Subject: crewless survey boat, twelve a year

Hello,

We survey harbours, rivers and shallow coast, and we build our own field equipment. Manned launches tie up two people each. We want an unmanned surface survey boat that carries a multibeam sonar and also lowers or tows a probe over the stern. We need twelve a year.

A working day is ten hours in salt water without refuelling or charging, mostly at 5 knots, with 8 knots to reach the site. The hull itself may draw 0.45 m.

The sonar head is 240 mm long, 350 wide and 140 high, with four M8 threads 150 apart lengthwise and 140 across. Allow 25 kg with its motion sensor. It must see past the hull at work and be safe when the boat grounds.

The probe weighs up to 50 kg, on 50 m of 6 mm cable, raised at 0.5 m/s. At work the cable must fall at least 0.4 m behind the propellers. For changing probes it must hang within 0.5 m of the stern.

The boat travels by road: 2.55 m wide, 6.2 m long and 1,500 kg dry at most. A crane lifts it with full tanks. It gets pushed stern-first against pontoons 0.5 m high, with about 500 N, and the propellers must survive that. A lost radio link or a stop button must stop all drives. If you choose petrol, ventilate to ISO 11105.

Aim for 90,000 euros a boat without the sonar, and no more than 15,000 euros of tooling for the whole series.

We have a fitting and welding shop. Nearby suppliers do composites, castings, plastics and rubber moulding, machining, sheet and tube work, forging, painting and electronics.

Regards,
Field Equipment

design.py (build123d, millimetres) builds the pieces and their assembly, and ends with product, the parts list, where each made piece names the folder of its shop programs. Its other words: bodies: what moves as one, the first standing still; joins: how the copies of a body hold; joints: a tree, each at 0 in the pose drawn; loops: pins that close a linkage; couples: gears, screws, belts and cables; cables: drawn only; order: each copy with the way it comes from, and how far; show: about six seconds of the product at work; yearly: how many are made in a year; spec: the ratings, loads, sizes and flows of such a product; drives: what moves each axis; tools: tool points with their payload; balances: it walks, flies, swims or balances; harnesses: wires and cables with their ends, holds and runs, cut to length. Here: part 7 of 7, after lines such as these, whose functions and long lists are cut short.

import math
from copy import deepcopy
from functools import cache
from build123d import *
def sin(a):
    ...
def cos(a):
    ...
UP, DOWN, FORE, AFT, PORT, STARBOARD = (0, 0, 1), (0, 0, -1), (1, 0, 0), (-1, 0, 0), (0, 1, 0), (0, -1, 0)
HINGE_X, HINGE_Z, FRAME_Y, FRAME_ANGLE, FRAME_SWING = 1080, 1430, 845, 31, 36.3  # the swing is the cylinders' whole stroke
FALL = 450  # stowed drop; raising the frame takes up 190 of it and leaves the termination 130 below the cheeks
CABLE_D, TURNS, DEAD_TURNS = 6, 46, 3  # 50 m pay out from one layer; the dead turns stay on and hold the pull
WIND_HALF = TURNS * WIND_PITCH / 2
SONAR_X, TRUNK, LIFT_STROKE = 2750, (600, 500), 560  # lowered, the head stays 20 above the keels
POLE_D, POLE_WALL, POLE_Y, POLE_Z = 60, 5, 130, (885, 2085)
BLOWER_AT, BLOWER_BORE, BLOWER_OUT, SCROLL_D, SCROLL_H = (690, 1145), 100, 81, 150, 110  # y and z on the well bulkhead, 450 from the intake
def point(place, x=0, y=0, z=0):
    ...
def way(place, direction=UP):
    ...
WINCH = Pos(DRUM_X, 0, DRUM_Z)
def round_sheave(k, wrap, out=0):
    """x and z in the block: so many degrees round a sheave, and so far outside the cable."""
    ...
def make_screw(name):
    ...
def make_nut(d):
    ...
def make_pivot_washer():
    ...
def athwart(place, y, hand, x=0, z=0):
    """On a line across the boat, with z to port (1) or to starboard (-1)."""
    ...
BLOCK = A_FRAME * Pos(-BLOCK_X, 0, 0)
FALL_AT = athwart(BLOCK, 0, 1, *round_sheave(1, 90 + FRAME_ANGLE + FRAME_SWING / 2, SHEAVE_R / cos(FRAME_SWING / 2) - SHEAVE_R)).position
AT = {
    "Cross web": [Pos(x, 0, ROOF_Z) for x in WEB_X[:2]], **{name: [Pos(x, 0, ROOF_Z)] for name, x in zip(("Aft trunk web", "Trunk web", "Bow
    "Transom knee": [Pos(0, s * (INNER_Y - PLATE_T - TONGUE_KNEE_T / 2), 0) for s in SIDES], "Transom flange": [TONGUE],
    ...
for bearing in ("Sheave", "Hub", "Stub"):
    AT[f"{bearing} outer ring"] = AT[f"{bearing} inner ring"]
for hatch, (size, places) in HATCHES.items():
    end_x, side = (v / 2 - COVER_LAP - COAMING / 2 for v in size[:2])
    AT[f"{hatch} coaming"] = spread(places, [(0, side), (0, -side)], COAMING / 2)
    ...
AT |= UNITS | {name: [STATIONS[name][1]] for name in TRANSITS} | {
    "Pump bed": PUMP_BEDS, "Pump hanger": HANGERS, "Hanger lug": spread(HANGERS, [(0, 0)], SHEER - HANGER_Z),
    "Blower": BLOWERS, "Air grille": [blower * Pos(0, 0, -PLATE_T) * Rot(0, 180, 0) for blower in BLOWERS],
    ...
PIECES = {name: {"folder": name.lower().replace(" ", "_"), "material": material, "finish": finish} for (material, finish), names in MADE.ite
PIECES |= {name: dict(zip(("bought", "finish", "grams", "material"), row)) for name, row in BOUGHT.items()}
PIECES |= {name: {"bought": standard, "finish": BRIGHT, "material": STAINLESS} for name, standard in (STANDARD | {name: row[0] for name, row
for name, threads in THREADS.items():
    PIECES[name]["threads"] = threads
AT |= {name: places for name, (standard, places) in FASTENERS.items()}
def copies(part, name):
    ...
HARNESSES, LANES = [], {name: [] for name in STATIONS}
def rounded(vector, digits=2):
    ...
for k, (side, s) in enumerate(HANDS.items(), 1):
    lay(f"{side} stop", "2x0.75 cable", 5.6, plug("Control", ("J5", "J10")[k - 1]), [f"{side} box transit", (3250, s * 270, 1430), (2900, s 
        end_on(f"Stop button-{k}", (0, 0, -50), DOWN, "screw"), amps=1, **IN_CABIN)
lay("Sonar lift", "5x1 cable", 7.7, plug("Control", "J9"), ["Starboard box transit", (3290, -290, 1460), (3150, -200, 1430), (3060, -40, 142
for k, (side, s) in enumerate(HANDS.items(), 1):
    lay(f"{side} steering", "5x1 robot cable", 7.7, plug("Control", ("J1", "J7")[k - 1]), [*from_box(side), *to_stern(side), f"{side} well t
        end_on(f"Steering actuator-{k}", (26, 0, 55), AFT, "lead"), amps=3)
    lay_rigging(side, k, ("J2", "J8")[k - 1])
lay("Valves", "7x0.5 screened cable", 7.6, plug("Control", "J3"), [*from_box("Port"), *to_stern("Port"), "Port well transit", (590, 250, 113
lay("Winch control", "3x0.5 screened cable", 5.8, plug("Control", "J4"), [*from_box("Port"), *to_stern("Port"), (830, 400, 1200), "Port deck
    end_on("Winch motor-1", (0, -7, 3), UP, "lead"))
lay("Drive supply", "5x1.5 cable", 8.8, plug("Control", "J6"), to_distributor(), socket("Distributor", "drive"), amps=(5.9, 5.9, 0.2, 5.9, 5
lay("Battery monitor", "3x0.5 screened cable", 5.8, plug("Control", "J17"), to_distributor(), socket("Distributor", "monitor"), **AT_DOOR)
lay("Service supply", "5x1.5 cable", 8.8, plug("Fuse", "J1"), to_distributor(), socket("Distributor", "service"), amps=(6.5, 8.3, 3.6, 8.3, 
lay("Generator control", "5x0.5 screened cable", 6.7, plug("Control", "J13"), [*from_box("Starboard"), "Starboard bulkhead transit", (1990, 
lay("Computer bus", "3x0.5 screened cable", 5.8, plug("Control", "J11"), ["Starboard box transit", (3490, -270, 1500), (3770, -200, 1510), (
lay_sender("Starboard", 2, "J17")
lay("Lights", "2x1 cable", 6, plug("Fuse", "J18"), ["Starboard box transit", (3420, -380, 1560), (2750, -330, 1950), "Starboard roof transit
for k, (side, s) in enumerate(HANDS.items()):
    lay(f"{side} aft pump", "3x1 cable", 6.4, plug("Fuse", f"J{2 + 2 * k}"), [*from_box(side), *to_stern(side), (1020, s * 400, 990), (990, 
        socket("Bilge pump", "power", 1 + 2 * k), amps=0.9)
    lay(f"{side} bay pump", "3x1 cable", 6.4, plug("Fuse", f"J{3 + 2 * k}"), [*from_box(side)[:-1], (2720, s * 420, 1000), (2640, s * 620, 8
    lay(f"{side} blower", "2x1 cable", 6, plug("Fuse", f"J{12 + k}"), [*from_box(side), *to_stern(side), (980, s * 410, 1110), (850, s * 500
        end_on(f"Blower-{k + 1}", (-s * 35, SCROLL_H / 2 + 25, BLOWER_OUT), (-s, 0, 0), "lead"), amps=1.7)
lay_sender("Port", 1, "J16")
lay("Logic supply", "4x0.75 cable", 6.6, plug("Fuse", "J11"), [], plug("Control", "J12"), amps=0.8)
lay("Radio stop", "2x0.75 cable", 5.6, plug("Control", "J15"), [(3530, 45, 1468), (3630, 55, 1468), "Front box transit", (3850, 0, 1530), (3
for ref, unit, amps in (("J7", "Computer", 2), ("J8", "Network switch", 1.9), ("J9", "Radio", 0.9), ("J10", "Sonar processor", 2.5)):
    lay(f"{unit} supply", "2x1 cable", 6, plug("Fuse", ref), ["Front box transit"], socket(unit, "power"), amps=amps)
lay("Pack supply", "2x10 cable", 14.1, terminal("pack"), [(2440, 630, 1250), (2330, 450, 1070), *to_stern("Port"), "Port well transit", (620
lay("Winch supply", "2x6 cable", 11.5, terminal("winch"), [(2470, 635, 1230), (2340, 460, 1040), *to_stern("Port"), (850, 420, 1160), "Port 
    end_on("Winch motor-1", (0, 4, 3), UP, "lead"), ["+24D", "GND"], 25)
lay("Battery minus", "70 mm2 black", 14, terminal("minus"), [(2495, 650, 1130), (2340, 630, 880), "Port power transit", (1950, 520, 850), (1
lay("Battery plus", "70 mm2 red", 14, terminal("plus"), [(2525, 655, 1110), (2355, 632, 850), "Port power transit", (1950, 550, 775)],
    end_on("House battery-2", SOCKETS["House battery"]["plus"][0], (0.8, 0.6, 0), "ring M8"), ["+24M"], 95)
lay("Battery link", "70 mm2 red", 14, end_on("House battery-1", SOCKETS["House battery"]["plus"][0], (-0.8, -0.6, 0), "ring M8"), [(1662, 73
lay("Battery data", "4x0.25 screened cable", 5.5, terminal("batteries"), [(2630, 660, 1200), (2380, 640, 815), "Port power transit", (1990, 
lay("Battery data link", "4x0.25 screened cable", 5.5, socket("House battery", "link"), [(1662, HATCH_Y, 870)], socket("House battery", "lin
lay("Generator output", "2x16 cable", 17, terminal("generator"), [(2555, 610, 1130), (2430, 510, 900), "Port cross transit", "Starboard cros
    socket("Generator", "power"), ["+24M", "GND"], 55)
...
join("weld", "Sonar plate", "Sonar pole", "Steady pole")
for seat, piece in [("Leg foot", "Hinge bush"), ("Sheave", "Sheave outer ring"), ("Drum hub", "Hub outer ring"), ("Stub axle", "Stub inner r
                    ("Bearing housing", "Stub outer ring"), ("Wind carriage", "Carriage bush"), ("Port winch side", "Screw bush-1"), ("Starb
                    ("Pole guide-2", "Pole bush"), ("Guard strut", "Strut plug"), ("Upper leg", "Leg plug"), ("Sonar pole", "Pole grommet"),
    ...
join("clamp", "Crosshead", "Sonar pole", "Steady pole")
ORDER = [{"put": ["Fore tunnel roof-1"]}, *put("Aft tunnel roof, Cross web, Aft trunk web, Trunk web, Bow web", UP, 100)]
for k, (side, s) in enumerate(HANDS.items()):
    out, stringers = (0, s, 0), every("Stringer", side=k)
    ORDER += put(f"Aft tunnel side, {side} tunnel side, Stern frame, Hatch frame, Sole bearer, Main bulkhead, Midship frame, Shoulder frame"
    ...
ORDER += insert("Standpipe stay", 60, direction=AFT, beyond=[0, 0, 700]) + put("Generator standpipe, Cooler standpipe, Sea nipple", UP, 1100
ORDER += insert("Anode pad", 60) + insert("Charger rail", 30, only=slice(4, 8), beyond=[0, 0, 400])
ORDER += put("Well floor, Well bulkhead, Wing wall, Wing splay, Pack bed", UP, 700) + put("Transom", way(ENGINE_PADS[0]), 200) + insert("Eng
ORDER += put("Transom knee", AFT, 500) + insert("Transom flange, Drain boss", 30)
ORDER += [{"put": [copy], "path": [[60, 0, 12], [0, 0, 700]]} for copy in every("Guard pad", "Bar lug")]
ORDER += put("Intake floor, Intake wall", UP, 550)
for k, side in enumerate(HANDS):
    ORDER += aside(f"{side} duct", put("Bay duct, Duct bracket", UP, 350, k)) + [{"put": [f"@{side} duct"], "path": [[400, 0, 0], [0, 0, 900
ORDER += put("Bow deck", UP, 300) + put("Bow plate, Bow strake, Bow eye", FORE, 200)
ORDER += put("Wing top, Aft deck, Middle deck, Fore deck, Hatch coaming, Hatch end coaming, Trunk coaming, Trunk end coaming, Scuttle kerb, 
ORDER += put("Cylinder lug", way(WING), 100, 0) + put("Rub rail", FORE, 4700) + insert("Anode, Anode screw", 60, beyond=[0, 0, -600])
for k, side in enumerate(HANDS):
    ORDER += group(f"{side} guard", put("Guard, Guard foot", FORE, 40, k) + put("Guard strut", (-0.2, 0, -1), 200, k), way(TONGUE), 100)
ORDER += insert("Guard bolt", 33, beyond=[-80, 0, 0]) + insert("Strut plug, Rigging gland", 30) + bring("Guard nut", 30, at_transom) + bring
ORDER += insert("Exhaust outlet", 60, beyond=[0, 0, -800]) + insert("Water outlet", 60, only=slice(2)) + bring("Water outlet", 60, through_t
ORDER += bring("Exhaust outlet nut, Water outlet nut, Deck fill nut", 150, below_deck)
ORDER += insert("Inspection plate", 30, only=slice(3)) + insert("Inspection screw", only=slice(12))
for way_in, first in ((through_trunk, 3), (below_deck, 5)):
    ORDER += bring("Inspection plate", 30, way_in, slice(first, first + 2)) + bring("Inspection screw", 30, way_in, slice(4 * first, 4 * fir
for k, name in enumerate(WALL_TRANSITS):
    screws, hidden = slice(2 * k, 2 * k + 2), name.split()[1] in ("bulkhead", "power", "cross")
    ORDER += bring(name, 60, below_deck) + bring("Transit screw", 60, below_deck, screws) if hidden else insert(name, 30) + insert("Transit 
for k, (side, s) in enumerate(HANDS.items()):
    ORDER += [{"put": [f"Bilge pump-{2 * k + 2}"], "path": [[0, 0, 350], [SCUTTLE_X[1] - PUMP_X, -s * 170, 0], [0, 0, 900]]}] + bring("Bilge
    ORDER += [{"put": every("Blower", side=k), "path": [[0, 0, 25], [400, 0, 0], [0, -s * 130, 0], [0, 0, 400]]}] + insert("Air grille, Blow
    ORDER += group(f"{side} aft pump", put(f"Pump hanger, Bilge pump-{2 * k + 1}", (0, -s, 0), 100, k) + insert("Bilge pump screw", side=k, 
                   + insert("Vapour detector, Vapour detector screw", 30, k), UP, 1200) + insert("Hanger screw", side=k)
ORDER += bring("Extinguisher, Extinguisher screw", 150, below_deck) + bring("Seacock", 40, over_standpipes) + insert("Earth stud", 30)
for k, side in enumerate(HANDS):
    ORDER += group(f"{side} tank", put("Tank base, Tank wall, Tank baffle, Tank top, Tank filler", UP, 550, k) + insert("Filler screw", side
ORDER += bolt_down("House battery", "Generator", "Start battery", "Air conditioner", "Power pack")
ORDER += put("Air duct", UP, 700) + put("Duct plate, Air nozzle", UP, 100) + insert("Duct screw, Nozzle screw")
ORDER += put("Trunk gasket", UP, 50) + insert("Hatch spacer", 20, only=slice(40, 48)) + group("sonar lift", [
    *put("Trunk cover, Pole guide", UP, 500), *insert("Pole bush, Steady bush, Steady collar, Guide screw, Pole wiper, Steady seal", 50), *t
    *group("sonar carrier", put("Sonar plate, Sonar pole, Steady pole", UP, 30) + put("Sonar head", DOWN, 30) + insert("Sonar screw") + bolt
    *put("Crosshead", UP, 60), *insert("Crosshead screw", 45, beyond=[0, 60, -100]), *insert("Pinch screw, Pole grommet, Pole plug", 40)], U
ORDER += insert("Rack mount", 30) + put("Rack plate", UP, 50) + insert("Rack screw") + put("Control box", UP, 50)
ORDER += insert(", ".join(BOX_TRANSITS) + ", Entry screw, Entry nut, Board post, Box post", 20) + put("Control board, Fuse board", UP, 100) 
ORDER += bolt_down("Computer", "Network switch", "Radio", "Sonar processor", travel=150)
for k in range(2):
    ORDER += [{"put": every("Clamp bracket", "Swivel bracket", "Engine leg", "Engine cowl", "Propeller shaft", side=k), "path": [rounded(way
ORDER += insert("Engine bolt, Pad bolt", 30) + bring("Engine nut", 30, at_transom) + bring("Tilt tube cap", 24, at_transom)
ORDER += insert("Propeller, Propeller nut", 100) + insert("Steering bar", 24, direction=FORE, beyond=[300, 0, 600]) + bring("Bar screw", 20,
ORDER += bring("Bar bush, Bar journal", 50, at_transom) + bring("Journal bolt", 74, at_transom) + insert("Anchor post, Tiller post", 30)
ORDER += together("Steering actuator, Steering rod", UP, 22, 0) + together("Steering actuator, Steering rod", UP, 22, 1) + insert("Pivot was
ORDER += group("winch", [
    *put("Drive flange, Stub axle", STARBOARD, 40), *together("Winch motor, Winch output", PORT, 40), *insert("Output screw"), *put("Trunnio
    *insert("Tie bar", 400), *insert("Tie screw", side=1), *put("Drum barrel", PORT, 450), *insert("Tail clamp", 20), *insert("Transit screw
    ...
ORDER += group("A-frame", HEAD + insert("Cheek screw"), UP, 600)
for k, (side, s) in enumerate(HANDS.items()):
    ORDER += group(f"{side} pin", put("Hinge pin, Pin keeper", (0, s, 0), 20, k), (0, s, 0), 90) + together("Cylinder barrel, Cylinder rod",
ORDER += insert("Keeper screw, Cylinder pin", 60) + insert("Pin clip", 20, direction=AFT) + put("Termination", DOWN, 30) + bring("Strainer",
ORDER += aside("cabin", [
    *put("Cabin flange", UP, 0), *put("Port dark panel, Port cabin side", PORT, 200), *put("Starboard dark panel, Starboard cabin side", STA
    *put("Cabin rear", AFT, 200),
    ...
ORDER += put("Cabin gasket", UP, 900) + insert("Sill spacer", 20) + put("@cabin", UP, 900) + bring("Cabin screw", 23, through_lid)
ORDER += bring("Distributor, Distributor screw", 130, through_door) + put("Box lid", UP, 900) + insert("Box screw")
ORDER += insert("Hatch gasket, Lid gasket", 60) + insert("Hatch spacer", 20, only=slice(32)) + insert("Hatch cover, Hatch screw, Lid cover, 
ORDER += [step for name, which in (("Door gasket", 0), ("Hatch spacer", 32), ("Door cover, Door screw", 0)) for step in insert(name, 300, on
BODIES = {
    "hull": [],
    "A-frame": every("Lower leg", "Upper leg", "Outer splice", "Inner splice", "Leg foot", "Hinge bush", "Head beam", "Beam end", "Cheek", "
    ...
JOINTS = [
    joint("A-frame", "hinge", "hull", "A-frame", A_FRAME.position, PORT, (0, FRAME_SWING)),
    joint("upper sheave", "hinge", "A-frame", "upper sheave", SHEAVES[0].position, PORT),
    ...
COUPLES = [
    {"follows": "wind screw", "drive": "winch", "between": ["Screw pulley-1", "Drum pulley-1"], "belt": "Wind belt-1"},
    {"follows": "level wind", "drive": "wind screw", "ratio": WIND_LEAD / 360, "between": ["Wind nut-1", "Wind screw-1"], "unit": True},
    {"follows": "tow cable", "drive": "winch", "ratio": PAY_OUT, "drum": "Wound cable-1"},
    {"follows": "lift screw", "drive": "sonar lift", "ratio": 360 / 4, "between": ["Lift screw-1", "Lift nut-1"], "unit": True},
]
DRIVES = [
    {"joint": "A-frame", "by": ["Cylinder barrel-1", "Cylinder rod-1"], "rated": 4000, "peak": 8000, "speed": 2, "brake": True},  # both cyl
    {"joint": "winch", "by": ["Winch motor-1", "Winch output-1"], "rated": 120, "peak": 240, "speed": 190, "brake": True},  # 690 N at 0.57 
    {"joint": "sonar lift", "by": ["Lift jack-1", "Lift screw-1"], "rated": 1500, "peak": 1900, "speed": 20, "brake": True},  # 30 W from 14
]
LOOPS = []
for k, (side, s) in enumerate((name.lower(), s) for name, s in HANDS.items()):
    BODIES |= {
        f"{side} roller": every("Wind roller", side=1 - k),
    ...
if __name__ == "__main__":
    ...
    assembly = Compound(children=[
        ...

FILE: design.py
        *copies(make_screw("ISO4017 M10x20"), "Finger screw"),  # Finger screw
        *copies(make_screw("ISO4017 M10x70"), "Journal bolt"),  # Journal bolt
        *copies(make_screw("ISO4762 M6x16"), "Duct screw"),  # Duct screw
        *copies(make_screw("ISO4762 M4x12"), "Nozzle screw"),  # Nozzle screw
        *copies(make_screw("ISO7380 M4x12"), "Inspection screw"),  # Inspection screw
        *copies(make_screw("ISO4762 M5x12"), "Stern light screw"),  # Stern light screw
        *copies(make_nut(10), "Blanking nut"),  # Blanking nut
        *copies(make_pivot_washer(), "Finger washer"),  # Finger washer
    ])

product = {
    "name": "Unmanned survey catamaran with stern A-frame",
    "yearly": 12,
    "pieces": PIECES,
    "bodies": BODIES,
    "joins": JOINS,
    "joints": JOINTS,
    "loops": LOOPS,
    "couples": COUPLES,
    "drives": DRIVES,
    "tools": [{"on": "Termination-1", "at": rounded(FALL_AT - (0, 0, FALL + 65)), "payload_kg": 50}, {"on": "Sonar plate-1", "at": [SONAR_X, 0, POLE_Z[0]], "payload_kg": 25}],
    "balances": True,  # it floats, and is stable without power
    "cables": [{"d": CABLE_D, "finish": "grey plastic", "through": [  # the tow cable
        ["level wind", rounded(point(WINCH, -109, WIND_HALF, -134)), [-0.78, 0, 0.63]],
        *[["A-frame", rounded(athwart(BLOCK, 0, 1, *round_sheave(k, a)).position), rounded(way(BLOCK, (-cos(a), 0, -sin(a))))]
          for k, a in ((0, 0), (0, 45), (0, 90), (1, 90), (1, 90 + FRAME_ANGLE))],
        ["A-frame", rounded(FALL_AT, 3), DOWN], ["tow end", rounded(FALL_AT - (0, 0, FALL), 3), DOWN]]}],
    "harnesses": HARNESSES,
    "order": ORDER,
    "show": [
        {"move": {"port propeller": 1440, "starboard propeller": 1440, "port steering": 30, "starboard steering": 30, "A-frame": FRAME_SWING}, "seconds": 2},
        {"move": {"port propeller": 2880, "starboard propeller": 2880, "port steering": -30, "starboard steering": -30, "A-frame": 0, "sonar lift": LIFT_STROKE}, "seconds": 2},
        {"move": {"port propeller": 3960, "starboard propeller": 3960, "port steering": 0, "starboard steering": 0, "winch": 480, "upper sheave": -692, "lower sheave": -692}, "seconds": 1.5},
        {"move": {"winch": 0, "upper sheave": 0, "lower sheave": 0, "sonar lift": 0, "port tilt": 50, "starboard tilt": 50}, "seconds": 1.5},
        {"move": {"port tilt": 0, "starboard tilt": 0}, "seconds": 1},
    ],
    "spec": {"grams": 1325000, "volts": 24,
             "flows": [{"of": "air", "in": rounded(point(duct, z=10)), "out": rounded(point(grille, 0, -BLOWER_BORE / 2, BLOWER_OUT / 2))}
                       for duct, grille in zip(AT["Bay duct"], AT["Air grille"])]},
}
